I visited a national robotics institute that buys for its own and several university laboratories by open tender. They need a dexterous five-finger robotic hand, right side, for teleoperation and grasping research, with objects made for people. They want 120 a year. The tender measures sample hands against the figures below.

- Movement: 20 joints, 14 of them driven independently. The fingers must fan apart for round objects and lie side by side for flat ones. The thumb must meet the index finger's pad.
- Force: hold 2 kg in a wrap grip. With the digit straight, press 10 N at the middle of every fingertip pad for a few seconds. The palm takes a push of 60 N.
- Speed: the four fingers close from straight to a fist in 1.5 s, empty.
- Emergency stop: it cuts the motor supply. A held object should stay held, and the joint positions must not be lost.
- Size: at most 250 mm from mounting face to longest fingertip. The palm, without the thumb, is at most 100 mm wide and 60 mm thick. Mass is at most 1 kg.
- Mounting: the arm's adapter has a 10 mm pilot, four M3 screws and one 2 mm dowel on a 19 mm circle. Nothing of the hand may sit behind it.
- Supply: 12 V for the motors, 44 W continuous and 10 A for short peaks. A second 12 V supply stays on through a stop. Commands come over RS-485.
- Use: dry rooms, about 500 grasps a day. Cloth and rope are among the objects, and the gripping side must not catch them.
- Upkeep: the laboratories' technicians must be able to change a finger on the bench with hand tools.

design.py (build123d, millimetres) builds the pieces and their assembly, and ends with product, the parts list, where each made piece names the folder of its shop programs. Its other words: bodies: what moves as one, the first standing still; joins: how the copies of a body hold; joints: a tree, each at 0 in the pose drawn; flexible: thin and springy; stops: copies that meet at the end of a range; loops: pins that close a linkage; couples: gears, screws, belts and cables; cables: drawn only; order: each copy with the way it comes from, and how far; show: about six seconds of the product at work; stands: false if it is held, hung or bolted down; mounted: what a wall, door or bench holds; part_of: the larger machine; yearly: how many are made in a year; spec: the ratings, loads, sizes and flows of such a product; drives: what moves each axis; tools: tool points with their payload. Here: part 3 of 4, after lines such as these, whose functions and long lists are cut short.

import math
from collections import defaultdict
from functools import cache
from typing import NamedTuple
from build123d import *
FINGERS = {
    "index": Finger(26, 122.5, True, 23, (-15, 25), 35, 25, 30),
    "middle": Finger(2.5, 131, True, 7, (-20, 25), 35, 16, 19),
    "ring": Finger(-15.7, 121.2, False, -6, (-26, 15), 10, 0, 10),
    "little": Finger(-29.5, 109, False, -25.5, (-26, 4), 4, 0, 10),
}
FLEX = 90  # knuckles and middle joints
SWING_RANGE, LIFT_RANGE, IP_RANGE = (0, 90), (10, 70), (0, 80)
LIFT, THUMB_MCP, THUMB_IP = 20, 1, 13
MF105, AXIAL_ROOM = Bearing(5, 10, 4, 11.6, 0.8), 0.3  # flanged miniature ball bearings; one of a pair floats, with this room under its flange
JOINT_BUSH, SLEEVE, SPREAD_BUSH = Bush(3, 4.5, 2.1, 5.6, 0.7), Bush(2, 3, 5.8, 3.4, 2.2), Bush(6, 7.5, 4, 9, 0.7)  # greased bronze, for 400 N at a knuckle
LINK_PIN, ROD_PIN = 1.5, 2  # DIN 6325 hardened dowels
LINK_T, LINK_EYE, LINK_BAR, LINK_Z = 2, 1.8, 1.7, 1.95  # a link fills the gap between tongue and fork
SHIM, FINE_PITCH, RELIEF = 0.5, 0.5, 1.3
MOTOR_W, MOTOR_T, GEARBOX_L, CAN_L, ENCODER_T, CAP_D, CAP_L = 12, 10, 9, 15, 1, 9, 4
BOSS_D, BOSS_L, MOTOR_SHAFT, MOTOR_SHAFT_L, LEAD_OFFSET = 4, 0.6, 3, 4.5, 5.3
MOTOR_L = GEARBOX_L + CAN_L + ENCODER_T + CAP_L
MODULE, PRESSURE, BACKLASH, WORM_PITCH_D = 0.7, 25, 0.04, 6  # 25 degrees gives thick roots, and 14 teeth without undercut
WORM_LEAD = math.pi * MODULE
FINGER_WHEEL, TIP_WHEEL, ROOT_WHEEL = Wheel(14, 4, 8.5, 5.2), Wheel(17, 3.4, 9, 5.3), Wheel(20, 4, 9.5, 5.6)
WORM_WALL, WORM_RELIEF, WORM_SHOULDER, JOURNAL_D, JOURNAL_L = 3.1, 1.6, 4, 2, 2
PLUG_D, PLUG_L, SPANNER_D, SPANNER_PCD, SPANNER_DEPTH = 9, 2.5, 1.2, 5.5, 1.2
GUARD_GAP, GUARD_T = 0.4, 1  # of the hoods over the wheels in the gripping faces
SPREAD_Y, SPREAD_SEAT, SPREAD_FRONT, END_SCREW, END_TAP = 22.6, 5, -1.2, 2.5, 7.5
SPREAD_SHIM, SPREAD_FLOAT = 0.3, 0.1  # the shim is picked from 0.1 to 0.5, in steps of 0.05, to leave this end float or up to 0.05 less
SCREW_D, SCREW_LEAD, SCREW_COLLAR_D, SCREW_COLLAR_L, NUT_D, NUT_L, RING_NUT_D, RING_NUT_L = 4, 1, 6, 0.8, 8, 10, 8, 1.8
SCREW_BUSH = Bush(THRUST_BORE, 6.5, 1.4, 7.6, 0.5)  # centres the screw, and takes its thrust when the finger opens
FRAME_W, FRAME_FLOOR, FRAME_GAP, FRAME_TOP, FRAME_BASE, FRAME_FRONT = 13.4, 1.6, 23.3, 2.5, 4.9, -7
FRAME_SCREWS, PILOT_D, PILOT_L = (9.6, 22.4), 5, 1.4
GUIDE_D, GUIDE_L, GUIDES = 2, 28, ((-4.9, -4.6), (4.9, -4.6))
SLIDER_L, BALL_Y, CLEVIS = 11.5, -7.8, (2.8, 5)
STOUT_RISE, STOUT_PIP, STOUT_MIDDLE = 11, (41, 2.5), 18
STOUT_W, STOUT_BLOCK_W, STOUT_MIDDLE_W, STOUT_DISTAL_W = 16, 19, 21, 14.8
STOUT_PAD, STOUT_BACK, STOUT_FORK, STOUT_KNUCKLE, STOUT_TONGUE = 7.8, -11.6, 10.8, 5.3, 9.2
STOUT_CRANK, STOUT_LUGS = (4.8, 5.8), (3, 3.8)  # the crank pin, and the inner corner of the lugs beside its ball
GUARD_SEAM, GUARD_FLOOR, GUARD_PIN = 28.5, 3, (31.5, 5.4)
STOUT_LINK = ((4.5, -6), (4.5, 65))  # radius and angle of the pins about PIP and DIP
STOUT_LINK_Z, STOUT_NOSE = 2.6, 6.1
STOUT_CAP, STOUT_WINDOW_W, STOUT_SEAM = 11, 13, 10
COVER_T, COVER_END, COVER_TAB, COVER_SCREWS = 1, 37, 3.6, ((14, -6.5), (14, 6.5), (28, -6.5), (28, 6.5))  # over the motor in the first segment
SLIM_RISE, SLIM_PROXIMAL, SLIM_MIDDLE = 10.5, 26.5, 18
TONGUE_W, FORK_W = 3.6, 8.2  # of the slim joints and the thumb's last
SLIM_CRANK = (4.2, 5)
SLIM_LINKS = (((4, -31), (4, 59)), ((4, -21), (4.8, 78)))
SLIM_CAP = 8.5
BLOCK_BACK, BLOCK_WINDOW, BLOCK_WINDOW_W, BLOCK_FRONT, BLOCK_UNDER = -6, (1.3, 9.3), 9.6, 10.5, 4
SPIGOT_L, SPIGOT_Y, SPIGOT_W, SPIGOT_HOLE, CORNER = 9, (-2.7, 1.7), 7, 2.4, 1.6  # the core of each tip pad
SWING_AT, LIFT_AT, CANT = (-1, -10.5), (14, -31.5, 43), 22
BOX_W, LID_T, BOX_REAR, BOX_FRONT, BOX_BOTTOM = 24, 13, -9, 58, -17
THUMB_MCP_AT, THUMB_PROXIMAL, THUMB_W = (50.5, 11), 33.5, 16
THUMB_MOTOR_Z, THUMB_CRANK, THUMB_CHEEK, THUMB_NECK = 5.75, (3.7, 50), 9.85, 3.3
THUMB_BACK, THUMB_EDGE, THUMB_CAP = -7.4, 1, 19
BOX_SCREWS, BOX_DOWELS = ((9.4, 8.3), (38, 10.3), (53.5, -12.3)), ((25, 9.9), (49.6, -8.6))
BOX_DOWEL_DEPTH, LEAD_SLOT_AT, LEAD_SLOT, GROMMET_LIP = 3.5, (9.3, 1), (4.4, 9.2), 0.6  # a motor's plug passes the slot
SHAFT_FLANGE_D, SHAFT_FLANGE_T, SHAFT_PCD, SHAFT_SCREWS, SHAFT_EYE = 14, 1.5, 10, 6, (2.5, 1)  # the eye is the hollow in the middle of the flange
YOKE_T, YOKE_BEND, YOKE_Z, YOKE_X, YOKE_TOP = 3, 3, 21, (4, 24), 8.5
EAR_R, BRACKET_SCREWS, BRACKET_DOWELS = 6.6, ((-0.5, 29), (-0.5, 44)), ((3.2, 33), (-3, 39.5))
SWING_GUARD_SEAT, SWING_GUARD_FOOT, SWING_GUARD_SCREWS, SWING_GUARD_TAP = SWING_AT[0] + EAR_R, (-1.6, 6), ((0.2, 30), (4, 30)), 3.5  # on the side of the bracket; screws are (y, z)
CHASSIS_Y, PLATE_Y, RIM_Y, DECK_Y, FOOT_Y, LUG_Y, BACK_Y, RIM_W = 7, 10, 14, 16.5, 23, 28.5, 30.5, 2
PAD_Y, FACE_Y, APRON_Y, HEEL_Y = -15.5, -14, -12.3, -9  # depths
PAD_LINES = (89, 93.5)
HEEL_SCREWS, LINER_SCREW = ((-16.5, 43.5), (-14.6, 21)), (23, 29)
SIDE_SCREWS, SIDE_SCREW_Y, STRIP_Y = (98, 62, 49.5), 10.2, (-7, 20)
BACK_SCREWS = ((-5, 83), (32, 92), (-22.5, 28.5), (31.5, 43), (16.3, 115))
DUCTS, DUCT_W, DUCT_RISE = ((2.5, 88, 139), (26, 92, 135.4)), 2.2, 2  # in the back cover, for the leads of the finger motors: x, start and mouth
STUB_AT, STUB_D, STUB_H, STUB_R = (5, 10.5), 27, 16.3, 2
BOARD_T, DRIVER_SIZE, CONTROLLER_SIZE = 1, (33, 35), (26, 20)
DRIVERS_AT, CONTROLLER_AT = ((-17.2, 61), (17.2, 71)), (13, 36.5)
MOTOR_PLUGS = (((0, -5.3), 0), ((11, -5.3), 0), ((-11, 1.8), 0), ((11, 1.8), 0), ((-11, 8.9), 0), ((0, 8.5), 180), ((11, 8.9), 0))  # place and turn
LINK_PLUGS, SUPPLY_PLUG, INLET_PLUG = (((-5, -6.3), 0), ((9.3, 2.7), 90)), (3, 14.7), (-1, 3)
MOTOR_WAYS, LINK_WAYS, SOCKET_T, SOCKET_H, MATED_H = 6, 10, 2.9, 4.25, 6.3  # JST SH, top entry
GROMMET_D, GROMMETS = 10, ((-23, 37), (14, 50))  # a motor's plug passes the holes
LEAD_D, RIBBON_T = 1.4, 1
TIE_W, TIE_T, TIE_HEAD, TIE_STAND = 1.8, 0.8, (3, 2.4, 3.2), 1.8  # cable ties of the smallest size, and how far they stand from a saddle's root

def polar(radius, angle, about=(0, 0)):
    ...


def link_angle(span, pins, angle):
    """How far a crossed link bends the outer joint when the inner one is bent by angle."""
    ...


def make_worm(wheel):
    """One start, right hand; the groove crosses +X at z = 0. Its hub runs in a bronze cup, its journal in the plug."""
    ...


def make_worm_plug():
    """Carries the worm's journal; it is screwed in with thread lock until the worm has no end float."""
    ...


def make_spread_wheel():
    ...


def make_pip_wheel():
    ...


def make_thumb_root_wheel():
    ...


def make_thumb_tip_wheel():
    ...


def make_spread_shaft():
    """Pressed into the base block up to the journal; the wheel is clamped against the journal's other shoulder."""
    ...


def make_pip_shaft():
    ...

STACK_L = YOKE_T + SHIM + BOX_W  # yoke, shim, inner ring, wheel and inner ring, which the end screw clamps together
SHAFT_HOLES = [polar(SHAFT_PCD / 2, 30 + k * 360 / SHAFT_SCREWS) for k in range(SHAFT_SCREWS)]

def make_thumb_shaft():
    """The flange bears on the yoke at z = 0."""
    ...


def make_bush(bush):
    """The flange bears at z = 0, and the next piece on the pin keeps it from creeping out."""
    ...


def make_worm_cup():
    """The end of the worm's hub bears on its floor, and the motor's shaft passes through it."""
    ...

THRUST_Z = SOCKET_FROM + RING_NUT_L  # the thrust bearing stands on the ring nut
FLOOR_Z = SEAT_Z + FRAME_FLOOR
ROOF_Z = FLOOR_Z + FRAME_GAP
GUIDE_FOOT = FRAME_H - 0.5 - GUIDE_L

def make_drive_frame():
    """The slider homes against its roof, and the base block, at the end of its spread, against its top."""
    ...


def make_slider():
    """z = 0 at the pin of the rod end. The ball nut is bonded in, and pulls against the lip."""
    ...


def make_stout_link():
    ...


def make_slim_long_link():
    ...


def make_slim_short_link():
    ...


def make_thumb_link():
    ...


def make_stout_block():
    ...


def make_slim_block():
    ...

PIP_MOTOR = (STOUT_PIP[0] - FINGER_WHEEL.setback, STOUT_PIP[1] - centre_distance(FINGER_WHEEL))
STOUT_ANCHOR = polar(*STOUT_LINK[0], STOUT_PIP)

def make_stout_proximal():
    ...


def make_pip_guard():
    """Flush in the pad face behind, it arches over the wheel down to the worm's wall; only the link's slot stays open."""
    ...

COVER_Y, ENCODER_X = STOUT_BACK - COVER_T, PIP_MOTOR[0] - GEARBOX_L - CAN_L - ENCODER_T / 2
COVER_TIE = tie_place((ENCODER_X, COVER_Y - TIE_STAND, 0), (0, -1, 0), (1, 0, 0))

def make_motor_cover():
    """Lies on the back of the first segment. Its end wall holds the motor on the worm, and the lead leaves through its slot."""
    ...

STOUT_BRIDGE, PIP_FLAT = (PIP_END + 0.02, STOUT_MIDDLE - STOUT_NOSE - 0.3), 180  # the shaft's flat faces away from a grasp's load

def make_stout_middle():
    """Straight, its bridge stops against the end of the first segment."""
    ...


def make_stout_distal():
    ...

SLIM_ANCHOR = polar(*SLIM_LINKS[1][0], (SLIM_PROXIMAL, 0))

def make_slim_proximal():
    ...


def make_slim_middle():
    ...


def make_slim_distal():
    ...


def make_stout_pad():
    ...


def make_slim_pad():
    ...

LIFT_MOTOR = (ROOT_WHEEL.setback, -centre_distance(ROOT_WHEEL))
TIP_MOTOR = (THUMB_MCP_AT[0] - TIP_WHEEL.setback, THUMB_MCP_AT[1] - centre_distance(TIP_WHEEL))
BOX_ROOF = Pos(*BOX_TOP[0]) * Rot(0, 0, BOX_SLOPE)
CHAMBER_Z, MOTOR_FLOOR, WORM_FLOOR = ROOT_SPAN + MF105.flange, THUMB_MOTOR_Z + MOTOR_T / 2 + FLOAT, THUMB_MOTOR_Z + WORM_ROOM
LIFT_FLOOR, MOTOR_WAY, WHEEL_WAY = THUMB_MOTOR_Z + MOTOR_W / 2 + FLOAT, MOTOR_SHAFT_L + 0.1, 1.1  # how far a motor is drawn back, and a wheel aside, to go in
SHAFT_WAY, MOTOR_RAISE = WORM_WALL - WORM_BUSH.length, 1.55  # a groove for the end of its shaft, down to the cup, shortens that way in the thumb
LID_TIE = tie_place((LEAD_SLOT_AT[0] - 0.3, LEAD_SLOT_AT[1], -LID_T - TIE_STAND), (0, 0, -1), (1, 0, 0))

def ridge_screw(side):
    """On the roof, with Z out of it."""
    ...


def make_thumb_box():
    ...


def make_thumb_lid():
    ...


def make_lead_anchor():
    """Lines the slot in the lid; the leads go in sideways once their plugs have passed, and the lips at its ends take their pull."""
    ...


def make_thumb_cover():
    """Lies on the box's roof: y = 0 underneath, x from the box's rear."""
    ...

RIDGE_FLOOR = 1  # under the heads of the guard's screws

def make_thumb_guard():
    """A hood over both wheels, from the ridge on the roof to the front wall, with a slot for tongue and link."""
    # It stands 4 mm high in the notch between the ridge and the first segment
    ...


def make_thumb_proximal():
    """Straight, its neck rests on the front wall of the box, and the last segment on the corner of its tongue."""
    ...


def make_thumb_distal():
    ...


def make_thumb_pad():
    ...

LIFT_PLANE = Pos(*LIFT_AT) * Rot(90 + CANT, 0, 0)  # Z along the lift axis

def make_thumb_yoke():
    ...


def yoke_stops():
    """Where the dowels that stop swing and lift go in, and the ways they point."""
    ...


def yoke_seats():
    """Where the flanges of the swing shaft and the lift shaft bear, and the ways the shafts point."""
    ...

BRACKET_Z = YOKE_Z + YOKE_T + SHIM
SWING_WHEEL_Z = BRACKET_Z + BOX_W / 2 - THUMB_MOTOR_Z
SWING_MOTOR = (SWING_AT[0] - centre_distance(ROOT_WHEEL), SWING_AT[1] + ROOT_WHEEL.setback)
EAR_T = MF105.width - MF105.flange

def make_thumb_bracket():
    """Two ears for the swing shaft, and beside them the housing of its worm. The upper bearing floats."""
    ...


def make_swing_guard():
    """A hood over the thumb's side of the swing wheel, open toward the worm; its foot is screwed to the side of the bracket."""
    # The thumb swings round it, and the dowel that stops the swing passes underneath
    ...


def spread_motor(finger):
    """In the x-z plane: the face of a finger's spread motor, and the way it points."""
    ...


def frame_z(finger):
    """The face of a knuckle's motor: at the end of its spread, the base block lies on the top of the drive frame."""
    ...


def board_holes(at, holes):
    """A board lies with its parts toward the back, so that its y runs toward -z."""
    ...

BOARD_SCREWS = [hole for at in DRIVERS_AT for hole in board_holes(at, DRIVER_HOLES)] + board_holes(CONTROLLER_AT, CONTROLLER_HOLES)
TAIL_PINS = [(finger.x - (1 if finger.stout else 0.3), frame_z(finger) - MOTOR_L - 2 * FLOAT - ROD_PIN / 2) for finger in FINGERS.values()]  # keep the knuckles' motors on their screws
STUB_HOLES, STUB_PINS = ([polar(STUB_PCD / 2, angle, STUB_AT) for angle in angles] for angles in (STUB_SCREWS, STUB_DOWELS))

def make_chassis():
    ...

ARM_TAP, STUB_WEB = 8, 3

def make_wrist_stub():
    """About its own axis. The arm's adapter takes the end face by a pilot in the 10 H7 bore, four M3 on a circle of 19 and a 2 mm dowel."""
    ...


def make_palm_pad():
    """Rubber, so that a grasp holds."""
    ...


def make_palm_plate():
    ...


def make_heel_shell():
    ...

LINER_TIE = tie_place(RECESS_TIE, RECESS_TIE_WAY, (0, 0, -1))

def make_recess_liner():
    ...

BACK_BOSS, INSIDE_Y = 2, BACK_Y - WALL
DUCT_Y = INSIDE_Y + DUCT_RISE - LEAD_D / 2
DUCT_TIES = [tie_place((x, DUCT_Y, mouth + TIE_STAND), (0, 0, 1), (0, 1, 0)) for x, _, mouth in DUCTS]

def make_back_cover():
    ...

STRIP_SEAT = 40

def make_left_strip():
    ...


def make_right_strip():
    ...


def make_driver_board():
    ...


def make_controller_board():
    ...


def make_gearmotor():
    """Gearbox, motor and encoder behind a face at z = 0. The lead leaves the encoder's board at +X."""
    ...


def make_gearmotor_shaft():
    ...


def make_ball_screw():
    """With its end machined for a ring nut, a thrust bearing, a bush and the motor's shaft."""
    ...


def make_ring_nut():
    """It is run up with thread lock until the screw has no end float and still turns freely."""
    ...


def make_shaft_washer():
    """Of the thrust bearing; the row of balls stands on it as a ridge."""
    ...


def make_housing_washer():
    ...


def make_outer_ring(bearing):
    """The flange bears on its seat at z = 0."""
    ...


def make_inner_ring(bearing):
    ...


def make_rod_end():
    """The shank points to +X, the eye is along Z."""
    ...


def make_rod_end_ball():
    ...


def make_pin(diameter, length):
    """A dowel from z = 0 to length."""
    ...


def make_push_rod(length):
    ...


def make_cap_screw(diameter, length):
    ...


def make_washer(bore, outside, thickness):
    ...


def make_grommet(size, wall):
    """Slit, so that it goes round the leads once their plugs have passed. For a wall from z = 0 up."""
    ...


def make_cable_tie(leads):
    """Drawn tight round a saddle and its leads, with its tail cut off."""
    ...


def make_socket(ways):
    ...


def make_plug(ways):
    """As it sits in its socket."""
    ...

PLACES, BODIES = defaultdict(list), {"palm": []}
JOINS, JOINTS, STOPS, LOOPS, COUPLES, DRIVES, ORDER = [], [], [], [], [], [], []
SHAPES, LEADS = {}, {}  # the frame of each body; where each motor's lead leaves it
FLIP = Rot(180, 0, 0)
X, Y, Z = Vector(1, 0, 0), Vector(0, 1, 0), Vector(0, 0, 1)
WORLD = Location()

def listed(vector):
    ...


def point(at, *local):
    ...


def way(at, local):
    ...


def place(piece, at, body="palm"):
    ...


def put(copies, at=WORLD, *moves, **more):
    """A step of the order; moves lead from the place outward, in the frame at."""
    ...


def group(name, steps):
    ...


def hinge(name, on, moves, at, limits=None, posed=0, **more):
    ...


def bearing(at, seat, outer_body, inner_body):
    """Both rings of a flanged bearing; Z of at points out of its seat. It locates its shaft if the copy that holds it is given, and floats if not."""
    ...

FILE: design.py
def bush(name, at, seat, body):
    """A bronze bush, pressed into seat up to its flange; Z of at points out of the seat."""
    JOINS.append([copy := place(name, at, body), seat, "press"])
    return copy


def bush_pair(at, half, seat, body):
    """The steps that press two bushes into a tongue, flanges outside."""
    return [put(bush("Joint bush", at * turn * Pos(0, 0, half), seat, body), at * turn, Z * 5) for turn in (WORLD, FLIP)]


def sleeve(at, seat, body):
    """The step that presses a sleeve through a tongue; its ends centre the tongue in the fork."""
    return put(bush("Joint sleeve", at * Pos(0, 0, TONGUE_W / 2), seat, body), at, Z * 12)


def dowel(diameter, length, at, body, *tight):
    """A dowel from at along its Z, pressed into the tight copies."""
    name = place(f"Dowel {diameter}x{length}", at, body)
    JOINS.extend([name, copy, "press"] for copy in tight)
    return name


def cable_tie(leads, at, holder, body="palm"):
    """The step that ties leads to the saddle on holder."""
    JOINS.append([copy := place("Cable tie" if leads == 1 else "Thumb cable tie", at, body), holder, "tie"])
    return put(copy, in_place="tied")


# The motor takes 0.06 A idle and 0.75 A stalled at 12 V. It lasts at 0.25 A; its bridge limits it to 0.5 A, or 0.6 A at knuckles and thumb root.
IDLE, STALL, RATED, LOW_LIMIT, HIGH_LIMIT = 0.06, 0.75, 0.25, 0.5, 0.6
SOCKET_LIMITS = (LOW_LIMIT,) * 4 + (HIGH_LIMIT,) * 3  # of a driver board, in the order of MOTOR_PLUGS
GEARBOXES = {210: (0.245, 160), 50: (0.066, 650)}  # ratio: N m stalled, rpm idle
# A greased worm passes on 31 % at a friction of 0.14 in the mesh and 0.1 in cup and plug; it locks from 0.06. Ball screw, bearing and guides pass on 68 % in a grasp.
WORM_EFFICIENCY, SCREW_EFFICIENCY = 0.31, 0.68


def gearmotor(joint, ratio, at, lead, body, rotor_at, rotor, gearing, efficiency, limit, **more):
    """The motor of a joint, with its lead on the side given; gearing: its turns to one of the joint."""
    case_at = Location(Plane(at.position, x_dir=lead, z_dir=way(at, Z)))
    pair = [place(f"Gearmotor {ratio}", case_at, body), place(f"Gearmotor {ratio} shaft", rotor_at, rotor)]
    stalled, rpm = GEARBOXES[ratio]
    torque = lambda amps: round(stalled * (amps - IDLE) / (STALL - IDLE) * gearing * efficiency, 2)
    hinge(rotor, body, rotor, at)
    DRIVES.append({"joint": joint, "by": pair, "rated": torque(RATED), "peak": torque(limit), "speed": math.floor(rpm * 6 / gearing), **more})
    LEADS[joint] = case_at * Pos(LEAD_OFFSET, 0, CAP_L - MOTOR_L)
    return pair


PLUG, WORMS = "Worm plug, thread lock", {"Finger worm": FINGER_WHEEL, "Thumb tip worm": TIP_WHEEL, "Thumb root worm": ROOT_WHEEL}


def worm_drive(joint, body, housing, wheel, wheel_copy, wheel_at, face, forward, lead, follows=None, turn=1, **more):
    """A worm in its cup and plug, and its motor. Returns the motor, the steps for the rest, and their frame, with Z along the motor and X toward the wheel."""
    outward = face + forward * wheel.setback - wheel_at.position
    at = Location(Plane(face, x_dir=-outward, z_dir=forward))
    axis = way(wheel_at, Z)
    sense = round(axis.cross(outward.normalized()).dot(forward))
    tooth = math.atan2(axis.dot(outward.cross(way(wheel_at, X))), outward.dot(way(wheel_at, X))) * MODULE * wheel.teeth / 2
    worm_at, rotor = at * Rot(0, 0, -360 * (wheel.setback + sense * tooth) / WORM_LEAD % 360), f"{joint} worm"
    motor = gearmotor(joint, 210, at, lead, body, worm_at, rotor, wheel.teeth, WORM_EFFICIENCY, HIGH_LIMIT if wheel == ROOT_WHEEL else LOW_LIMIT, **more)
    worm = place(next(name for name, size in WORMS.items() if size == wheel), worm_at, rotor)
    COUPLES.append({"follows": rotor, "drive": follows or joint, "ratio": -sense * turn * wheel.teeth, "between": [worm, wheel_copy]})
    cup, way_out = bush("Worm cup", at * Pos(0, 0, WORM_WALL), housing, body), Z * (wheel.plug + PLUG_L + 0.5)
    return motor, [put(cup, at, way_out), put(worm, at, way_out), put(place(PLUG, at * Pos(0, 0, wheel.plug), body), at, Z * 4)], at


CHASSIS = place("Chassis", WORLD)
FRONT_STEPS, WORM_STEPS, BACK_STEPS, FINGER_STEPS = [], [], [], []


def link(piece, start, end, body, on):
    """A link between two pins, each given at the link's underside."""
    at = Location(Plane(start.position, x_dir=end.position - start.position, z_dir=way(start, Z)))
    hinge(body, on[0], body, start)
    LOOPS.append({"between": [body, on[1]], "at": listed(end.position), "axis": listed(way(end, Z))})
    return place(piece, at, body)


def distal_group(name, kind, at, body):
    segment, pad = place(f"{kind} distal", at, body), place(f"{kind} pad", at, body)
    JOINS.append([pad, segment, "overmould"])
    return segment, [put(segment), put(pad, at, X * 12)]


def stout_finger(name, finger, root, block, block_group, rod_end):
    first, second, third = (f"{name} {part}" for part in ("proximal", "middle", "distal"))
    dip = link_angle(STOUT_MIDDLE, STOUT_LINK, finger.pip)
    one = root * Rot(0, 0, finger.mcp)
    two = one * Pos(*STOUT_PIP) * Rot(0, 0, finger.pip)
    three = two * Pos(STOUT_MIDDLE, 0) * Rot(0, 0, dip)
    proximal, middle = place("Stout finger proximal", one, first), place("Stout finger middle", two, second)
    distal, tip = distal_group(name, "Stout finger", three, third)
    tip = group(f"{name} tip", tip + bush_pair(three, STOUT_DISTAL_W / 2, distal, third))
    hinge(f"{name} PIP", first, second, two, (0, FLEX), finger.pip)
    hinge(f"{name} DIP", second, third, three, (0, link_angle(STOUT_MIDDLE, STOUT_LINK, FLEX)), dip)
    STOPS.append({"joint": f"{name} PIP", "at": -finger.pip, "between": [middle, proximal]})
    wheel_at = two * Rot(0, 0, PIP_FLAT)
    wheel, shaft = place("PIP wheel", wheel_at, second), place("PIP shaft", wheel_at, second)
    JOINS.extend([shaft, copy, "press"] for copy in (middle, wheel))
    motor, worm, _ = worm_drive(f"{name} PIP", first, proximal, FINGER_WHEEL, wheel, wheel_at, point(one, *PIP_MOTOR), way(one, X), way(one, -Y))
    anchor, end = one * Pos(*STOUT_ANCHOR, STOUT_LINK_Z), three * Pos(*polar(*STOUT_LINK[1]), STOUT_LINK_Z)
    coupler = link("Stout finger link", anchor, end, f"{name} link", (first, third))
    seats = [one * Pos(*STOUT_PIP) * turn * Pos(0, 0, -STOUT_FORK / 2) for turn in (WORLD, FLIP)]
    cover = place("Motor cover", one, first)
    SHAPES.update({first: one, second: two, third: three})
    return [
        put(proximal),
        *worm,
        *(put(bush("Joint bush", at, proximal, first), WORLD, way(at, Z * 2.5), way(one, Y * 12)) for at in seats),
        put(motor, one, X * -MOTOR_WAY, Y * -16),
        put(cover, one, Y * -8),
        put([place("Screw M1.6x4, thread lock", one * Pos(x, COVER_Y, z) * Rot(90, 0, 0), first) for x, z in COVER_SCREWS], one, Y * -8),
        cable_tie(1, one * COVER_TIE, cover, first),
        put(wheel, one, Y * 14),
        put(coupler, one, Y * 14),
        put(dowel(LINK_PIN, 5, anchor, first, proximal), one, Z * 7),
        put(place("PIP guard", one, first), one, Y * 12),
        put(dowel(ROD_PIN, 16, one * Pos(*GUARD_PIN, -8), first, proximal), one, Z * 18),
        put(tip, two, X * 14),
        put(dowel(LINK_PIN, 5, end * Pos(0, 0, -0.25), third, distal), one, Z * 7),
        put(middle, two, Y * 22),
        put(shaft, one, Z * 23),
        put(dowel(JOINT_BUSH.pin, 20, three * Pos(0, 0, -10), second, middle), one, Z * 23),
        put(rod_end, one, Y * 12),
        put(dowel(ROD_PIN, 16, one * Pos(*STOUT_CRANK, -8), first, proximal), one, Z * 18),
        put(block_group, root, X * -22),
        put(dowel(JOINT_BUSH.pin, 16, one * Pos(0, 0, -8), first, proximal), one, Z * 18),
    ]


def slim_finger(name, finger, root, block, block_group, rod_end):
    base, first, second, third = (f"{name} {part}" for part in ("base", "proximal", "middle", "distal"))
    pip, most = (link_angle(SLIM_PROXIMAL, SLIM_LINKS[0], angle) for angle in (finger.mcp, FLEX))
    dip = link_angle(SLIM_MIDDLE, SLIM_LINKS[1], pip)
    one = root * Rot(0, 0, finger.mcp)
    two = one * Pos(SLIM_PROXIMAL, 0) * Rot(0, 0, pip)
    three = two * Pos(SLIM_MIDDLE, 0) * Rot(0, 0, dip)
    proximal, middle = place("Slim finger proximal", one, first), place("Slim finger middle", two, second)
    distal, tip = distal_group(name, "Slim finger", three, third)
    tip = group(f"{name} tip", tip)
    hinge(f"{name} PIP", first, second, two, (0, most), pip)
    hinge(f"{name} DIP", second, third, three, (0, link_angle(SLIM_MIDDLE, SLIM_LINKS[1], most)), dip)
    long_pins = root * Pos(*polar(*SLIM_LINKS[0][0]), LINK_Z), two * Pos(*polar(*SLIM_LINKS[0][1]), LINK_Z)
    short_pins = one * Pos(*SLIM_ANCHOR, -LINK_Z - LINK_T), three * Pos(*polar(*SLIM_LINKS[1][1]), -LINK_Z - LINK_T)
    long_link = link("Slim finger long link", *long_pins, f"{name} long link", (base, second))
    short_link = link("Slim finger short link", *short_pins, f"{name} short link", (first, third))
    core = group(f"{name} middle segment", [put(middle), sleeve(two * FLIP, middle, second), sleeve(three, middle, second),
                                            put(dowel(ROD_PIN, 5, long_pins[1] * Pos(0, 0, -3), second, middle), one, Z * 8)])
    SHAPES.update({first: one, second: two, third: three})
    return [
        put(block_group),
        put(dowel(ROD_PIN, 5, long_pins[0] * Pos(0, 0, -3), base, block), one, Z * 8),
        put(long_link, one, Z * 5),
        put(core, one, Z * -14),
        put(short_link, one, Z * -5),
        put(proximal, WORLD, way(two, Y * 4), way(root, Y * 16)),
        put([dowel(SLEEVE.pin, 12, at * Pos(0, 0, -6), first, proximal) for at in (one, two)], one, Z * 14),
        put(dowel(LINK_PIN, 4, short_pins[0] * Pos(0, 0, -2), first, proximal), one, Z * -6),
        put(tip, three, X * 14),
        put(dowel(SLEEVE.pin, 12, three * Pos(0, 0, -6), third, distal), one, Z * 14),
        put(dowel(LINK_PIN, 4, short_pins[1] * Pos(0, 0, -2), third, distal), one, Z * -6),
        put(rod_end, one, Y * 12),
        put(dowel(ROD_PIN, 12, one * Pos(*SLIM_CRANK, -6), first, proximal), one, Z * 14),
    ]


def end_screw(at, body):
    """The steps that clamp a wheel, or the stack that it is in, to its shaft."""
    return [put(place("Washer M2.5", at, body), at, Z * 4), put(place("Screw M2.5x6, thread lock", at * Pos(0, 0, 0.5), body), at, Z * 9)]

def build_finger(name, finger):
    """A finger with its spread drive and the ball screw of its knuckle. Finger and screw drive are pinned together on the bench,
    with the far ear of the slider on an anvil; they go into the palm as one, and come out again by three screws."""
    base, first, rod, slider_body, screw_body = (f"{name} {part}" for part in ("base", "proximal", "push rod", "slider", "ball screw"))
    rise, crank, kind = (STOUT_RISE, STOUT_CRANK, "Stout") if finger.stout else (SLIM_RISE, SLIM_CRANK, "Slim")
    pivot = Pos(finger.x, 0, finger.z) * Rot(0, finger.spread, 0)
    root, spindle = pivot * Location(Plane((0, 0, rise), x_dir=Z, z_dir=X)), pivot * Location(Plane((0, 0, 0), x_dir=Z, z_dir=Y))
    SHAPES[base] = root
    hinge(f"{name} spread", "palm", base, spindle, finger.spread_range, finger.spread)  # neighbours meet unless they lean together; the controller keeps them apart
    hinge(f"{name} MCP", base, first, root, (0, FLEX), finger.mcp)  # a slim finger's tip lies on the palm from 81 degrees

    block, shaft = place(f"{kind} base block", root, base), place("Spread shaft", spindle, base)
    JOINS.append([shaft, block, "press"])
    block_group = group(f"{name} base block", [put(block), *(bush_pair(root, STOUT_TONGUE / 2, block, base) if finger.stout else [sleeve(root, block, base)]), put(shaft, WORLD, Y * 9),
                                               put(place("Spread shim", spindle * Pos(0, 0, -BLOCK_BACK), base), WORLD, Y * 20)])
    for at in (spindle * Pos(0, 0, DECK_Y), spindle * Pos(0, 0, CHASSIS_Y) * FLIP):
        FRONT_STEPS.append(put(bush("Spread bush", at, CHASSIS, "palm"), at, Z * 18))
    wheel_at = spindle * Pos(0, 0, SPREAD_Y)
    wheel = place("Spread wheel", wheel_at, base)
    (face_x, face_z), (way_x, way_z) = spread_motor(finger)
    motor, worm, motor_at = worm_drive(f"{name} spread", "palm", CHASSIS, FINGER_WHEEL, wheel, wheel_at, Vector(face_x, SPREAD_Y, face_z), Vector(way_x, 0, way_z), Y)
    WORM_STEPS[:0] = worm
    WORM_STEPS.append(put(wheel, WORLD, way(motor_at, X * WHEEL_WAY), Y * 14))
    BACK_STEPS.append(put(motor, WORLD, way(motor_at, Z * -MOTOR_WAY), Y * 15))

    frame_at, upper = Pos(finger.x, 0, frame_z(finger)), point(root * Rot(0, 0, finger.mcp), *crank)
    highest = frame_z(finger) + ROOF_Z - SLIDER_L / 2  # of the slider's pin: the finger is then straight and upright
    length = math.hypot(finger.z + rise + crank[0] - highest + 0.02, crank[1] + BALL_Y)
    lower = Vector(finger.x, BALL_Y, upper.Z - math.sqrt(length**2 - (upper.X - finger.x) ** 2 - (upper.Y - BALL_Y) ** 2))
    up, slider_at = (upper - lower).normalized(), Pos(finger.x, 0, lower.Z)
    frame, slider = place("Drive frame", frame_at), place("Slider", slider_at, slider_body)
    screw, nut = place("Ball screw", frame_at, screw_body), place("Ball nut", slider_at * Pos(0, 0, SLIDER_L / 2 - NUT_L), slider_body)
    JOINS.append([nut, slider, "glue"])
    lever = crank[1]  # of the straight finger; it is a quarter longer at 45 degrees and a quarter shorter at 90
    motor = gearmotor(f"{name} MCP", 50, frame_at, -X if name in ("index", "ring") else X, "palm", frame_at, screw_body, math.tau * lever / SCREW_LEAD, SCREW_EFFICIENCY, HIGH_LIMIT)
    thrust = [place("Thrust bearing housing washer", frame_at * Pos(0, 0, THRUST_Z)), place("Thrust bearing shaft washer", frame_at * Pos(0, 0, THRUST_Z), screw_body)]
    drive = group(f"{name} screw drive", [
        put(frame), put(bush("Screw bush", frame_at * Pos(0, 0, FLOOR_Z), frame, "palm"), WORLD, Z * 28), put(slider, WORLD, Y * -14),
        put([dowel(GUIDE_D, GUIDE_L, frame_at * Pos(*guide, GUIDE_FOOT), "palm", frame) for guide in GUIDES], WORLD, Z * 30),
        put([screw, nut], WORLD, Z * 34), put(thrust, WORLD, Z * -18), put(place("Ring nut, thread lock", frame_at, screw_body), WORLD, Z * -14), put(motor, WORLD, Z * -15)])
    JOINTS.append({"name": slider_body, "type": "slide", "on": "palm", "moves": slider_body, "at": listed(lower), "axis": [0, 0, 1],
                   "range": [round(highest - FRAME_GAP + SCREW_BUSH.flange + SLIDER_L - lower.Z, 2), round(highest - lower.Z, 2)]})
    COUPLES.append({"follows": screw_body, "drive": slider_body, "ratio": -360 / SCREW_LEAD, "between": [screw, nut], "unit": True})
    JOINTS.append({"name": rod, "type": "ball", "on": slider_body, "moves": rod, "at": listed(lower), "axis": listed(up), "range": [-20, 20]})
    LOOPS.append({"between": [rod, first], "type": "ball", "at": listed(upper)})
    STOPS.append({"joint": f"{name} spread", "at": finger.spread_range[finger.stout] - finger.spread, "between": [block, frame]})

    eye = X - up * X.dot(up)
    ends = [[place("Rod end", Location(Plane(at, x_dir=shank, z_dir=eye)), rod), place("Rod end ball", Location(Plane(at, z_dir=axis)), body)]
            for at, shank, axis, body in ((upper, -up, way(root, Z), first), (lower, up, X, slider_body))]
    stud_l = STUDS[kind]
    stud = place(f"Push rod M2x{stud_l}, thread lock", Location(Plane(lower + up * (length + stud_l) / 2, z_dir=up)), rod)
    steps = (stout_finger if finger.stout else slim_finger)(name, finger, root, block, block_group, ends[0])
    whole = group(f"{name} finger", steps + [put(stud, WORLD, up * -12), put(ends[1], WORLD, up * -6)])
    pin = dowel(ROD_PIN, 2 * CLEVIS[1], Location(Plane(lower - X * CLEVIS[1], z_dir=X)), slider_body, slider)
    FINGER_STEPS.extend([put(group(f"{name} finger on its drive", [put(drive), put(whole, WORLD, Y * -32), put(pin, WORLD, X * 12)]), WORLD, Y * -32),
                         put([place("Screw M2x5, thread lock", Pos(finger.x, PLATE_Y, frame_z(finger) + z) * Rot(-90, 0, 0)) for z in FRAME_SCREWS], WORLD, Y * 22),
                         *end_screw(wheel_at * Pos(0, 0, FINGER_WHEEL.face / 2), base)])


def thumb_shaft(at, body):
    """The steps that push a flanged shaft through the yoke and screw it at both ends."""
    return [put(place("Thumb shaft", at, body), at, Z * -30),
            put([place("Screw M1.6x4, thread lock", at * Pos(*hole, -SHAFT_FLANGE_T) * FLIP, body) for hole in SHAFT_HOLES], at, Z * -8), *end_screw(at * Pos(0, 0, STACK_L), body)]


def build_thumb():
    yoke_body, box_body, first, second, idler = (f"thumb {part}" for part in ("yoke", "box", "proximal", "distal", "tip wheel"))
    (swing_seat, _), (lift_seat, _) = yoke_seats()
    box_at = LIFT_PLANE * Rot(0, 0, LIFT)
    one = box_at * Pos(*THUMB_MCP_AT) * Rot(0, 0, THUMB_MCP)
    two = one * Pos(THUMB_PROXIMAL, 0) * Rot(0, 0, THUMB_IP)
    SHAPES.update({yoke_body: WORLD, box_body: box_at, first: one, second: two})
    hinge("thumb swing", "palm", yoke_body, swing_seat * FLIP, SWING_RANGE)
    hinge("thumb lift", yoke_body, box_body, LIFT_PLANE, LIFT_RANGE, LIFT)
    held = {"thumb swing": 0, "thumb lift": 0}  # while one outer joint runs, the worms hold the other three
    hinge("thumb MCP", box_body, first, one, (0, FLEX), THUMB_MCP, after=held | {"thumb IP": 0})
    hinge("thumb IP", first, second, two, IP_RANGE, THUMB_IP, after=held | {"thumb MCP": 0})
    hinge(idler, box_body, idler, one)
    bracket, yoke = place("Thumb bracket", WORLD), place("Thumb yoke", WORLD, yoke_body)
    box, lid, proximal = place("Thumb box", box_at, box_body), place("Thumb lid", box_at, box_body), place("Thumb finger proximal", one, first)

    distal, tip = distal_group("thumb", "Thumb finger", two, second)
    near, far = one * Pos(0, 0, THUMB_MOTOR_Z), one * Rot(0, 0, THUMB_IP + THUMB_CRANK[1]) * Pos(0, 0, -THUMB_MOTOR_Z) * FLIP
    mcp_wheel, ip_wheel = place("Thumb tip wheel", near, first), place("Thumb tip wheel", far, idler)
    pins = one * Pos(*polar(THUMB_CRANK[0], THUMB_IP + THUMB_CRANK[1]), -LINK_Z - LINK_T), two * Pos(*polar(*THUMB_CRANK), -LINK_Z - LINK_T)
    coupler = link("Thumb link", *pins, "thumb link", (idler, second))
    tip = group("thumb tip", tip)
    crank = group("thumb tip crank", [put(ip_wheel), put(dowel(ROD_PIN, 5, pins[0] * Pos(0, 0, -3), idler, ip_wheel), one, Z * 7)])
    outer = group("thumb segments", [
        put(proximal), sleeve(two, proximal, first),
        put(dowel(ROD_PIN, 8, one * Pos(THUMB_CRANK[0], 0, -0.6), first, proximal, mcp_wheel), one, Z * 10), put(mcp_wheel, one, Z * 8),
        put(coupler, one, Z * -7), put(crank, one, Z * -8), put(tip, two, X * 14),
        put(dowel(SLEEVE.pin, 16, two * Pos(0, 0, -8), second, distal), one, Z * 18), put(dowel(ROD_PIN, 6, pins[1] * Pos(0, 0, -4), second, distal), one, Z * -8)])

    lift_wheel_at = LIFT_PLANE * Pos(0, 0, -THUMB_MOTOR_Z)
    lift_wheel, (forward, up, out) = place("Thumb root wheel", lift_wheel_at, yoke_body), (way(box_at, axis) for axis in (X, Y, Z))

    def in_box(joint, half, wheel, wheel_copy, wheel_at, face, side, forward, lead, **more):
        motor, worm, _ = worm_drive(joint, box_body, half, wheel, wheel_copy, wheel_at, point(box_at, *face, side * THUMB_MOTOR_Z), forward, lead, **more)
        return [put(motor, WORLD, out * -MOTOR_RAISE * side, forward * (SHAFT_WAY - MOTOR_WAY), out * -14 * side), *worm]

    seats = lambda half, turn: [put(bearing(box_at * turn * Pos(0, 0, -CHAMBER_Z), half if half == lid else None, box_body, yoke_body), box_at * turn, Z * 14),
                                put(bush("Joint bush", one * turn * Pos(0, 0, -THUMB_CHEEK), half, box_body), box_at * turn, Z * 14)]
    front = group("thumb box", [put(box), *seats(box, FLIP), *in_box("thumb MCP", box, TIP_WHEEL, mcp_wheel, near, TIP_MOTOR, 1, forward, -up),
                                put([dowel(LINK_PIN, 6, box_at * Pos(*at, -3), box_body, box) for at in BOX_DOWELS], box_at, Z * -8)])
    cover, anchor = place("Thumb cover", box_at * BOX_ROOF, box_body), place("Lead anchor", box_at, box_body)
    JOINS.extend([[cover, box, "glue"], [anchor, lid, "glue"]])
    swing_pin, lift_pin = (dowel(ROD_PIN, length, Location(Plane(at, z_dir=way_in)), yoke_body, yoke) for (at, way_in), length in zip(yoke_stops(), (6, 5)))
    thumb = group("thumb", [
        put(lid), *seats(lid, WORLD), *in_box("thumb IP", lid, TIP_WHEEL, ip_wheel, far, TIP_MOTOR, -1, forward, -up, follows=idler, turn=-1, **{"with": "thumb MCP"}),
        *in_box("thumb lift", lid, ROOT_WHEEL, lift_wheel, lift_wheel_at, LIFT_MOTOR, -1, -forward, out, turn=-1),
        put(anchor, box_at, Z * 18), cable_tie(3, box_at * LID_TIE, anchor, box_body),
        put(lift_wheel, box_at, Y * (WHEEL_WAY - 0.05), Z * 14), put(front, box_at, Z * 14),
        put([place("Screw M1.6x16, thread lock", box_at * Pos(*at, 2 - LID_T) * FLIP, box_body) for at in BOX_SCREWS], box_at, Z * -20),
        put(cover, box_at * BOX_ROOF, Y * 5), put(outer, box_at, Y * 18), put(dowel(JOINT_BUSH.pin, 24, one * Pos(0, 0, -12), first, proximal), one, Z * 26),
        put(place("Thumb guard", box_at, box_body), box_at, Y * 14),
        put([place("Screw M1.6x4, thread lock", box_at * ridge_screw(side) * Pos(0, 0, RIDGE_FLOOR), box_body) for side in (-1, 1)], box_at * BOX_ROOF, Y * 10),
        put(place("Shim 5", LIFT_PLANE * Pos(0, 0, BOX_W / 2), yoke_body), box_at, Z * 4), put(yoke, LIFT_PLANE, Z * 2, Y * -30), *thumb_shaft(lift_seat, yoke_body),
        put(lift_pin, box_at, Z * 7), put(swing_pin, WORLD, Z * -8)])
    STOPS.extend([{"joint": "thumb swing", "at": 0, "between": [swing_pin, bracket]}, *({"joint": "thumb lift", "at": limit - LIFT, "between": [lift_pin, box]} for limit in LIFT_RANGE),
                  {"joint": "thumb MCP", "at": -THUMB_MCP, "between": [proximal, box]}, {"joint": "thumb IP", "at": -THUMB_IP, "between": [distal, proximal]}])

    swing_wheel_at = Pos(*SWING_AT, SWING_WHEEL_Z)
    swing_wheel = place("Thumb root wheel", swing_wheel_at, yoke_body)
    motor, worm, _ = worm_drive("thumb swing", "palm", bracket, ROOT_WHEEL, swing_wheel, swing_wheel_at, Vector(*SWING_MOTOR, SWING_WHEEL_Z), -Y, -X, turn=-1)
    ears = Pos(*SWING_AT, BRACKET_Z + EAR_T), Pos(*SWING_AT, BRACKET_Z + BOX_W - EAR_T) * FLIP
    return group("thumb on its bracket", [
        put(bracket), put([dowel(ROD_PIN, 6, Pos(x, CHASSIS_Y - 3.5, z) * Rot(-90, 0, 0), "palm", bracket) for x, z in BRACKET_DOWELS], WORLD, Y * 6),
        *(put(bearing(at, seat, "palm", yoke_body), at, Z * 3.4, X * 15) for at, seat in zip(ears, (bracket, None))), *worm, put(motor, WORLD, Y * 14),
        put(swing_wheel, WORLD, X * 16), put(place("Swing guard", WORLD), WORLD, X * 18),
        put([place("Screw M1.6x4, thread lock", Pos(SWING_GUARD_SEAT + GUARD_T, y, z) * Rot(0, 90, 0)) for y, z in SWING_GUARD_SCREWS], WORLD, X * 12),
        put(place("Shim 5", Pos(*SWING_AT, YOKE_Z + YOKE_T), yoke_body), WORLD, Z * -4),
        put(thumb, WORLD, X * 25), *thumb_shaft(swing_seat, yoke_body)])


def from_back(piece, holes, y):
    return put([place(piece, Pos(x, y, z) * Rot(-90, 0, 0)) for x, z in holes], WORLD, Y * 20)


def from_front(holes):
    return put([place("Screw M2x5", Pos(x, CHASSIS_Y - 2, z) * Rot(90, 0, 0)) for x, z in holes], WORLD, Y * -20)


def board_at(centre):
    return Pos(centre[0], RIM_Y, centre[1]) * Rot(-90, 0, 0)


def board(piece, centre, sockets):
    """A board with its sockets (ways, place, turn) soldered on. Adds the steps that fit it to BOARD_STEPS, and those that push the plugs in to PLUG_STEPS."""
    at = board_at(centre)
    copy, seats = place(piece, at), [(ways, at * Pos(*spot, BOARD_T) * Rot(0, 0, turn)) for ways, spot, turn in sockets]
    parts = [place(f"Socket {ways}" if ways else "Inlet", seat) for ways, seat in seats]
    plugs = [place(f"Plug {ways}", seat) for ways, seat in seats if ways]
    JOINS.extend([*([part, copy, "solder"] for part in parts), *([plug, part, "press"] for plug, part in zip(plugs, parts))])
    BOARD_STEPS.append(put(group(copy.lower(), [put(copy), put(parts, WORLD, Y * 5)]), WORLD, Y * 20))
    PLUG_STEPS.append(put(plugs, WORLD, Y * 5))


BOARD_STEPS, PLUG_STEPS, STUDS = [], [], {"Stout": 24, "Slim": 21}
for finger_name, finger_sizes in FINGERS.items():
    build_finger(finger_name, finger_sizes)
THUMB = build_thumb()
for driver_at in DRIVERS_AT:
    board("Driver board", driver_at, [*((MOTOR_WAYS, *socket) for socket in MOTOR_PLUGS), (LINK_WAYS, SUPPLY_PLUG, 0)])
board("Controller board", CONTROLLER_AT, [*((LINK_WAYS, *socket) for socket in LINK_PLUGS), (0, INLET_PLUG, 0)])
STUB = place("Wrist stub", Pos(*STUB_AT, 0))
STUB = group("wrist", [put(STUB), put([dowel(ROD_PIN, 8, Pos(*at, STUB_H - 4), "palm", STUB) for at in STUB_PINS], WORLD, Z * 6)])
PALM_PLATE, PALM_PAD, LINER, BACK_COVER = (place(piece, WORLD) for piece in ("Palm plate", "Palm pad", "Recess liner", "Back cover"))
JOINS.append([PALM_PAD, PALM_PLATE, "glue"])
ORDER += [
    put(CHASSIS), put([dowel(ROD_PIN, 8, Pos(x, PLATE_Y, z) * Rot(90, 0, 0), "palm", CHASSIS) for x, z in TAIL_PINS], WORLD, Y * -6), *FRONT_STEPS, *WORM_STEPS, *FINGER_STEPS,
    put(STUB, WORLD, Z * -10), put([place("Screw M3x8, thread lock", Pos(*at, STUB_H - STUB_WEB) * FLIP) for at in STUB_HOLES], WORLD, Z * -25),
    put(LINER, WORLD, Y * -26), from_front([LINER_SCREW]),
    put(group("palm", [put(PALM_PLATE), put(PALM_PAD, WORLD, Y * -4)]), WORLD, Y * -32),
    put(THUMB, WORLD, Y * -45), from_back("Screw M3x8, thread lock", BRACKET_SCREWS, PLATE_Y),
    put([place("Grommet", Pos(x, CHASSIS_Y, z) * Rot(-90, 0, 0)) for x, z in GROMMETS], WORLD, Y * 10), cable_tie(3, LINER_TIE, LINER),
    *BOARD_STEPS, from_back("Screw M2x5", BOARD_SCREWS, RIM_Y + BOARD_T), *BACK_STEPS, *PLUG_STEPS,
    put(place("Heel shell", WORLD), WORLD, Y * -30), from_front(HEEL_SCREWS),
    put(BACK_COVER, WORLD, Y * 20), from_back("Screw M2x8", BACK_SCREWS, RIM_Y + BACK_BOSS), *(cable_tie(1, at, BACK_COVER) for at in DUCT_TIES),
]
for strip, hand in (("Left strip", -1), ("Right strip", 1)):
    ORDER += [put(place(strip, WORLD), WORLD, X * 20 * hand), put([place("Screw M2x8", Pos(hand * STRIP_SEAT, SIDE_SCREW_Y, z) * Rot(0, 90 * hand, 0)) for z in SIDE_SCREWS], WORLD, X * 15 * hand)]

# ---- Leads; a point is (x, y, z) in the palm, with its heading where that is fixed

PLUG_Y, LANE_Y, CABLES = RIM_Y + BOARD_T + MATED_H, 26, []
UP, DOWN, BACK = (0, 0, 1), (0, 0, -1), (0, 1, 0)


def cable(diameter, *stops):
    """stops: (body, point) or (body, point, heading); an open heading follows the neighbours."""
    points = [Vector(stop[1]) for stop in stops]
    legs = [b - a for a, b in zip(points, points[1:])]
    headings = [Vector(stop[2]) if len(stop) > 2 else legs[k - 1] / legs[k - 1].length**2 + legs[k] / legs[k].length**2 for k, stop in enumerate(stops)]
    CABLES.append({"d": diameter, "finish": "black rubber", "through": [[stop[0], listed(at), listed(heading.normalized())] for stop, at, heading in zip(stops, points, headings)]})


def in_palm(*stops):
    return [("palm", *stop) if isinstance(stop[0], tuple) else ("palm", stop) for stop in stops]


def on_body(body, *stops):
    at = SHAPES[body]
    return [(body, point(at, *local), way(at, Vector(heading))) for local, heading in stops]


def tail(joint, length, body="palm"):
    """From a motor's encoder, straight back along its cap."""
    return [(body, point(LEADS[joint], 0, 0, -along_cap), way(LEADS[joint], -Z)) for along_cap in (0, length)]


def plug(centre, socket):
    (x, z), = board_holes(centre, [socket])
    return Vector(x, PLUG_Y, z)


def lead(board_number, socket, *stops):
    """A motor's six-core lead; it comes along the lane and bends down into its plug."""
    end, last = plug(DRIVERS_AT[board_number - 1], MOTOR_PLUGS[socket - 1][0]), Vector(stops[-1][1])
    heading = Vector(end.X - last.X, 0, end.Z - last.Z).normalized()
    cable(LEAD_D, *stops, ("palm", end + (Y - heading) * (LANE_Y - PLUG_Y), heading), ("palm", end, -Y))


def under_tie(body, tie, outward, place=0):
    """Both edges of a tie; outward: 1 if the lead runs on into the span that flexes, -1 if it comes from there."""
    at = SHAPES.get(body, WORLD) * tie
    return [(body, point(at, place * LEAD_D, 0, edge * outward), way(at, Z * outward)) for edge in (-TIE_W / 2, TIE_W / 2)]


def from_finger(name, duct_tie):
    """Out through the motor's cover, 57 to 60 mm from tie to tie, which bends no tighter than 5 mm in any pose, and down the duct in the back cover."""
    first = f"{name} proximal"
    return [*on_body(first, ((ENCODER_X, PIP_MOTOR[1] - MOTOR_W / 2, 0), (0, -1, 0))), *under_tie(first, COVER_TIE, 1),
            *on_body(f"{name} base", ((30, -29, 0), (-0.5, -1, 0))), *under_tie("palm", duct_tie, -1)]


def through(grommet, across, up):
    x, z = GROMMETS[grommet][0] + across, GROMMETS[grommet][1] + up
    return in_palm(((x, CHASSIS_Y, z), BACK), ((x, PLUG_Y - 1, z), BACK))


THUMB_BOW = (("thumb yoke", (26, -9, 47.3), (0.3, 0.5, -0.8), (-0.9, 0.1, -0.3)), ("palm", (16.4, -6.8, 35.7), (-0.9, 0.3, 0.2), (0.2, 1, -0.2)))  # body, place, heading, and the way to the next lead


def from_thumb(place, *inside):
    """Through the lid and the chassis; three leads lie side by side, places -1 to 1. Between the ties hang 45 mm, too few to reach the swing's wheel.
    The bow straightens as the thumb swings, and the ties are never more than 41 mm apart."""
    x, y, _ = (LID_TIE * Pos(place * LEAD_D, 0, 0)).position
    bow = [(body, Vector(at) + Vector(side) * place * LEAD_D, heading) for body, at, heading, side in THUMB_BOW]
    return [*on_body("thumb box", *inside, ((x, y, 0.8 - LIFT_FLOOR), DOWN)), *under_tie("thumb box", LID_TIE, 1, place),
            *bow, *under_tie("palm", LINER_TIE, -1, -place), *through(1, 1.5 * place, -1.4)]


lead(1, 1, *tail("ring spread", 7))
lead(1, 2, *tail("middle spread", 6), *in_palm(((-6.4, 27.9, 87.2), (-0.8, 0, -0.6)), ((-9.3, 27.6, 81.8), (-0.1, -0.1, -1))))
lead(1, 3, *tail("little spread", 4))
lead(1, 4, *tail("thumb IP", 3.4, "thumb box"), *from_thumb(1))
lead(1, 5, *tail("little MCP", 2.6), *through(0, -1.2, -0.6))
lead(1, 6, *tail("ring MCP", 13), *through(0, 1.4, 0))
lead(1, 7, *tail("thumb swing", 0)[:1], *in_palm(((-15.2, 28.15, 34.9), (0.25, 0, 1))))
lead(2, 1, *from_finger("middle", DUCT_TIES[0]), *in_palm(((DUCTS[0][0], DUCT_Y, 98), DOWN), ((3, 27.6, 89), (0.2, -0.4, -1)), ((8, 25.8, 81.5), (1, 0, -0.6))))
lead(2, 2, *from_finger("index", DUCT_TIES[1]), *in_palm(((DUCTS[1][0], DUCT_Y, 103), DOWN), ((DUCTS[1][0], 27.6, 93), (0, -0.25, -1))))
lead(2, 3, *tail("index spread", 8))
lead(2, 4, *tail("thumb MCP", 3, "thumb box"), *from_thumb(-1, ((LEAD_SLOT_AT[0], -1, 1), (0, 0.45, -1))), *in_palm(((16.5, 28, 55), (0.7, 0, 1))))
lead(2, 5, *tail("middle MCP", 4), *in_palm(((10.8, 0.8, 54), (0.4, 0.5, -0.8))), *through(1, -1.3, 0.6))
lead(2, 6, *tail("thumb lift", 4.5, "thumb box"), *from_thumb(0, ((43.3, -10, 3.75), UP), ((39, -9.6, 8), (-1, 0.1, 0)), ((15.5, -6.4, 7.6), (-1, 0.05, 0)), ((9.3, -4.3, 1.5), (-0.1, 0.45, -1))))
lead(2, 7, *tail("index MCP", 1.5), *in_palm(((18.4, 2, 50.8), (-0.6, 0.65, -0.35))), *through(1, 2, 0.4))
for (socket, _), centre in zip(LINK_PLUGS, DRIVERS_AT):  # ten-core ribbons
    start, end = plug(CONTROLLER_AT, socket), plug(centre, SUPPLY_PLUG)
    heading, rise = (end - start).normalized(), 3.2 * RIBBON_T
    cable(RIBBON_T, ("palm", start, Y), ("palm", start + (Y + heading) * rise, heading), ("palm", end + (Y - heading) * rise, heading), ("palm", end, -Y))


def posed(spread, mcp, pip, thumb):
    """Joint values for the angles given: spread and MCP from index to little, PIP of index and middle, and the thumb from its root out."""
    pose = {}
    for k, (name, finger) in enumerate(FINGERS.items()):
        pose |= {f"{name} spread": spread[k] - finger.spread, f"{name} MCP": mcp[k] - finger.mcp} | ({f"{name} PIP": pip[k] - finger.pip} if finger.stout else {})
    return pose | {f"thumb {joint}": angle - drawn for joint, angle, drawn in zip(("swing", "lift", "MCP", "IP"), thumb, (0, LIFT, THUMB_MCP, THUMB_IP))}


CLOSED, FANNED = (3, 0, -2, -5), tuple(finger.spread for finger in FINGERS.values())
SHOW = [(posed(CLOSED, (2, 2, 2, 2), (2, 2), (0, 15, 2, 2)), 0.8),  # flat
        (posed(CLOSED, (65, 30, 20, 15), (15, 25), (15, 65, 4, 2)), 1.7),  # thumb against index
        (posed(FANNED, (10, 10, 4, 4), (5, 5), (60, 25, 5, 5)), 1.5),  # open
        (posed(CLOSED, (60, 60, 55, 55), (55, 55), (35, 30, 45, 45)), 1.3),  # round a handle
        (posed(FANNED, [finger.mcp for finger in FINGERS.values()], [finger.pip for finger in FINGERS.values()], (0, LIFT, THUMB_MCP, THUMB_IP)), 1.3)]

GRASP_AT = [0, PAD_Y, PAD_LINES[0]]
TIP_LOADS = [{"on": f"{kind} finger distal-{k}", "newtons": 10, "way": listed(way(at, -Y)), "at": listed(point(at, cap + SPIGOT_L - CORNER, SPIGOT_Y[1]))}
             for kind, cap in (("Stout", STOUT_CAP), ("Slim", SLIM_CAP), ("Thumb", THUMB_CAP)) for k, at in enumerate(PLACES[f"{kind} finger distal"], 1)]

if __name__ == "__main__":
    assembly = Compound(children=[
        *[at * make_chassis() for at in PLACES["Chassis"]],  # Chassis
        *[at * make_thumb_bracket() for at in PLACES["Thumb bracket"]],  # Thumb bracket
        *[at * make_drive_frame() for at in PLACES["Drive frame"]],  # Drive frame
        *[at * make_wrist_stub() for at in PLACES["Wrist stub"]],  # Wrist stub
        *[at * make_stout_block() for at in PLACES["Stout base block"]],  # Stout base block
        *[at * make_slim_block() for at in PLACES["Slim base block"]],  # Slim base block
        *[at * make_stout_proximal() for at in PLACES["Stout finger proximal"]],  # Stout finger proximal
        *[at * make_stout_middle() for at in PLACES["Stout finger middle"]],  # Stout finger middle
        *[at * make_stout_distal() for at in PLACES["Stout finger distal"]],  # Stout finger distal
        *[at * make_slim_proximal() for at in PLACES["Slim finger proximal"]],  # Slim finger proximal
        *[at * make_slim_middle() for at in PLACES["Slim finger middle"]],  # Slim finger middle
        *[at * make_slim_distal() for at in PLACES["Slim finger distal"]],  # Slim finger distal
        *[at * make_thumb_box() for at in PLACES["Thumb box"]],  # Thumb box
        *[at * make_thumb_lid() for at in PLACES["Thumb lid"]],  # Thumb lid
        *[at * make_thumb_proximal() for at in PLACES["Thumb finger proximal"]],  # Thumb finger proximal
        *[at * make_thumb_distal() for at in PLACES["Thumb finger distal"]],  # Thumb finger distal
        *[at * make_stout_pad() for at in PLACES["Stout finger pad"]],  # Stout finger pad
        *[at * make_slim_pad() for at in PLACES["Slim finger pad"]],  # Slim finger pad
        *[at * make_thumb_pad() for at in PLACES["Thumb finger pad"]],  # Thumb finger pad
        *[at * make_palm_plate() for at in PLACES["Palm plate"]],  # Palm plate
        *[at * make_heel_shell() for at in PLACES["Heel shell"]],  # Heel shell
        *[at * make_recess_liner() for at in PLACES["Recess liner"]],  # Recess liner
        *[at * make_back_cover() for at in PLACES["Back cover"]],  # Back cover
        *[at * make_left_strip() for at in PLACES["Left strip"]],  # Left strip
        *[at * make_right_strip() for at in PLACES["Right strip"]],  # Right strip
        *[at * make_thumb_cover() for at in PLACES["Thumb cover"]],  # Thumb cover
        *[at * make_thumb_yoke() for at in PLACES["Thumb yoke"]],  # Thumb yoke
        *[at * make_stout_link() for at in PLACES["Stout finger link"]],  # Stout finger link
        *[at * make_slim_long_link() for at in PLACES["Slim finger long link"]],  # Slim finger long link
        *[at * make_slim_short_link() for at in PLACES["Slim finger short link"]],  # Slim finger short link
        *[at * make_thumb_link() for at in PLACES["Thumb link"]],  # Thumb link
        *[at * make_spread_shaft() for at in PLACES["Spread shaft"]],  # Spread shaft
        *[at * make_pip_shaft() for at in PLACES["PIP shaft"]],  # PIP shaft
        *[at * make_thumb_shaft() for at in PLACES["Thumb shaft"]],  # Thumb shaft
        *[at * make_slider() for at in PLACES["Slider"]],  # Slider
        *[at * make_spread_wheel() for at in PLACES["Spread wheel"]],  # Spread wheel
        *[at * make_pip_wheel() for at in PLACES["PIP wheel"]],  # PIP wheel
        *[at * make_thumb_root_wheel() for at in PLACES["Thumb root wheel"]],  # Thumb root wheel
        *[at * make_thumb_tip_wheel() for at in PLACES["Thumb tip wheel"]],  # Thumb tip wheel
        *[at * make_palm_pad() for at in PLACES["Palm pad"]],  # Palm pad
        *[at * make_motor_cover() for at in PLACES["Motor cover"]],  # Motor cover
        *[at * make_worm(FINGER_WHEEL) for at in PLACES["Finger worm"]],  # Finger worm
        *[at * make_worm(TIP_WHEEL) for at in PLACES["Thumb tip worm"]],  # Thumb tip worm
        *[at * make_worm(ROOT_WHEEL) for at in PLACES["Thumb root worm"]],  # Thumb root worm
        *[at * make_worm_plug() for at in PLACES["Worm plug, thread lock"]],  # Worm plug, thread lock
        *[at * make_bush(JOINT_BUSH) for at in PLACES["Joint bush"]],  # Joint bush
        *[at * make_bush(SLEEVE) for at in PLACES["Joint sleeve"]],  # Joint sleeve
        *[at * make_bush(SPREAD_BUSH) for at in PLACES["Spread bush"]],  # Spread bush
        *[at * make_driver_board() for at in PLACES["Driver board"]],  # Driver board
        *[at * make_controller_board() for at in PLACES["Controller board"]],  # Controller board
        *[at * make_worm_cup() for at in PLACES["Worm cup"]],  # Worm cup
        *[at * make_bush(SCREW_BUSH) for at in PLACES["Screw bush"]],  # Screw bush
        *[at * make_pip_guard() for at in PLACES["PIP guard"]],  # PIP guard
        *[at * make_thumb_guard() for at in PLACES["Thumb guard"]],  # Thumb guard
        *[at * make_swing_guard() for at in PLACES["Swing guard"]],  # Swing guard
        *[at * make_lead_anchor() for at in PLACES["Lead anchor"]],  # Lead anchor
        *[at * make_rod_end() for at in PLACES["Rod end"]],  # Rod end
        *[at * make_rod_end_ball() for at in PLACES["Rod end ball"]],  # Rod end ball

        *[at * make_outer_ring(MF105) for at in PLACES["MF105 outer ring"]],  # MF105 outer ring
        *[at * make_inner_ring(MF105) for at in PLACES["MF105 inner ring"]],  # MF105 inner ring
        *[at * make_washer(2.7, 6, 0.5) for at in PLACES["Washer M2.5"]],  # Washer M2.5
        *[at * make_washer(5.05, 6.4, SHIM) for at in PLACES["Shim 5"]],  # Shim 5
        *[at * make_washer(6.1, SPREAD_BUSH.flange_d, SPREAD_SHIM) for at in PLACES["Spread shim"]],  # Spread shim
        *[at * make_gearmotor() for at in PLACES["Gearmotor 210"]],  # Gearmotor 210
        *[at * make_gearmotor_shaft() for at in PLACES["Gearmotor 210 shaft"]],  # Gearmotor 210 shaft
        *[at * make_gearmotor() for at in PLACES["Gearmotor 50"]],  # Gearmotor 50
        *[at * make_gearmotor_shaft() for at in PLACES["Gearmotor 50 shaft"]],  # Gearmotor 50 shaft
        *[at * make_ball_screw() for at in PLACES["Ball screw"]],  # Ball screw
        *[at * make_washer(SCREW_D + 0.04, NUT_D, NUT_L) for at in PLACES["Ball nut"]],  # Ball nut
        *[at * make_ring_nut() for at in PLACES["Ring nut, thread lock"]],  # Ring nut, thread lock
        *[at * make_push_rod(24) for at in PLACES["Push rod M2x24, thread lock"]],  # Push rod M2x24, thread lock
        *[at * make_push_rod(21) for at in PLACES["Push rod M2x21, thread lock"]],  # Push rod M2x21, thread lock
        *[at * make_housing_washer() for at in PLACES["Thrust bearing housing washer"]],  # Thrust bearing housing washer
        *[at * make_shaft_washer() for at in PLACES["Thrust bearing shaft washer"]],  # Thrust bearing shaft washer
        *[at * make_pin(1.5, 4) for at in PLACES["Dowel 1.5x4"]],  # Dowel 1.5x4
        *[at * make_pin(1.5, 5) for at in PLACES["Dowel 1.5x5"]],  # Dowel 1.5x5
        *[at * make_pin(1.5, 6) for at in PLACES["Dowel 1.5x6"]],  # Dowel 1.5x6
        *[at * make_pin(2, 5) for at in PLACES["Dowel 2x5"]],  # Dowel 2x5
        *[at * make_pin(2, 6) for at in PLACES["Dowel 2x6"]],  # Dowel 2x6
        *[at * make_pin(2, 8) for at in PLACES["Dowel 2x8"]],  # Dowel 2x8
        *[at * make_pin(2, 10) for at in PLACES["Dowel 2x10"]],  # Dowel 2x10
        *[at * make_pin(2, 12) for at in PLACES["Dowel 2x12"]],  # Dowel 2x12
        *[at * make_pin(2, 16) for at in PLACES["Dowel 2x16"]],  # Dowel 2x16
        *[at * make_pin(2, 28) for at in PLACES["Dowel 2x28"]],  # Dowel 2x28
        *[at * make_pin(3, 16) for at in PLACES["Dowel 3x16"]],  # Dowel 3x16
        *[at * make_pin(3, 20) for at in PLACES["Dowel 3x20"]],  # Dowel 3x20
        *[at * make_pin(3, 24) for at in PLACES["Dowel 3x24"]],  # Dowel 3x24
        *[at * make_cap_screw(1.6, 4) for at in PLACES["Screw M1.6x4, thread lock"]],  # Screw M1.6x4, thread lock
        *[at * make_cap_screw(1.6, 16) for at in PLACES["Screw M1.6x16, thread lock"]],  # Screw M1.6x16, thread lock
        *[at * make_cap_screw(2, 5) for at in PLACES["Screw M2x5, thread lock"]],  # Screw M2x5, thread lock
        *[at * make_cap_screw(2.5, 6) for at in PLACES["Screw M2.5x6, thread lock"]],  # Screw M2.5x6, thread lock
        *[at * make_cap_screw(3, 8) for at in PLACES["Screw M3x8, thread lock"]],  # Screw M3x8, thread lock
        *[at * make_cap_screw(2, 5) for at in PLACES["Screw M2x5"]],  # Screw M2x5
        *[at * make_cap_screw(2, 8) for at in PLACES["Screw M2x8"]],  # Screw M2x8
        *[at * make_cable_tie(1) for at in PLACES["Cable tie"]],  # Cable tie
        *[at * make_cable_tie(3) for at in PLACES["Thumb cable tie"]],  # Thumb cable tie
        *[at * make_grommet((GROMMET_D, GROMMET_D), PLATE_Y - CHASSIS_Y) for at in PLACES["Grommet"]],  # Grommet
        *[at * make_socket(MOTOR_WAYS) for at in PLACES["Socket 6"]],  # Socket 6
        *[at * make_plug(MOTOR_WAYS) for at in PLACES["Plug 6"]],  # Plug 6
        *[at * make_socket(LINK_WAYS) for at in PLACES["Socket 10"]],  # Socket 10
        *[at * make_plug(LINK_WAYS) for at in PLACES["Plug 10"]],  # Plug 10
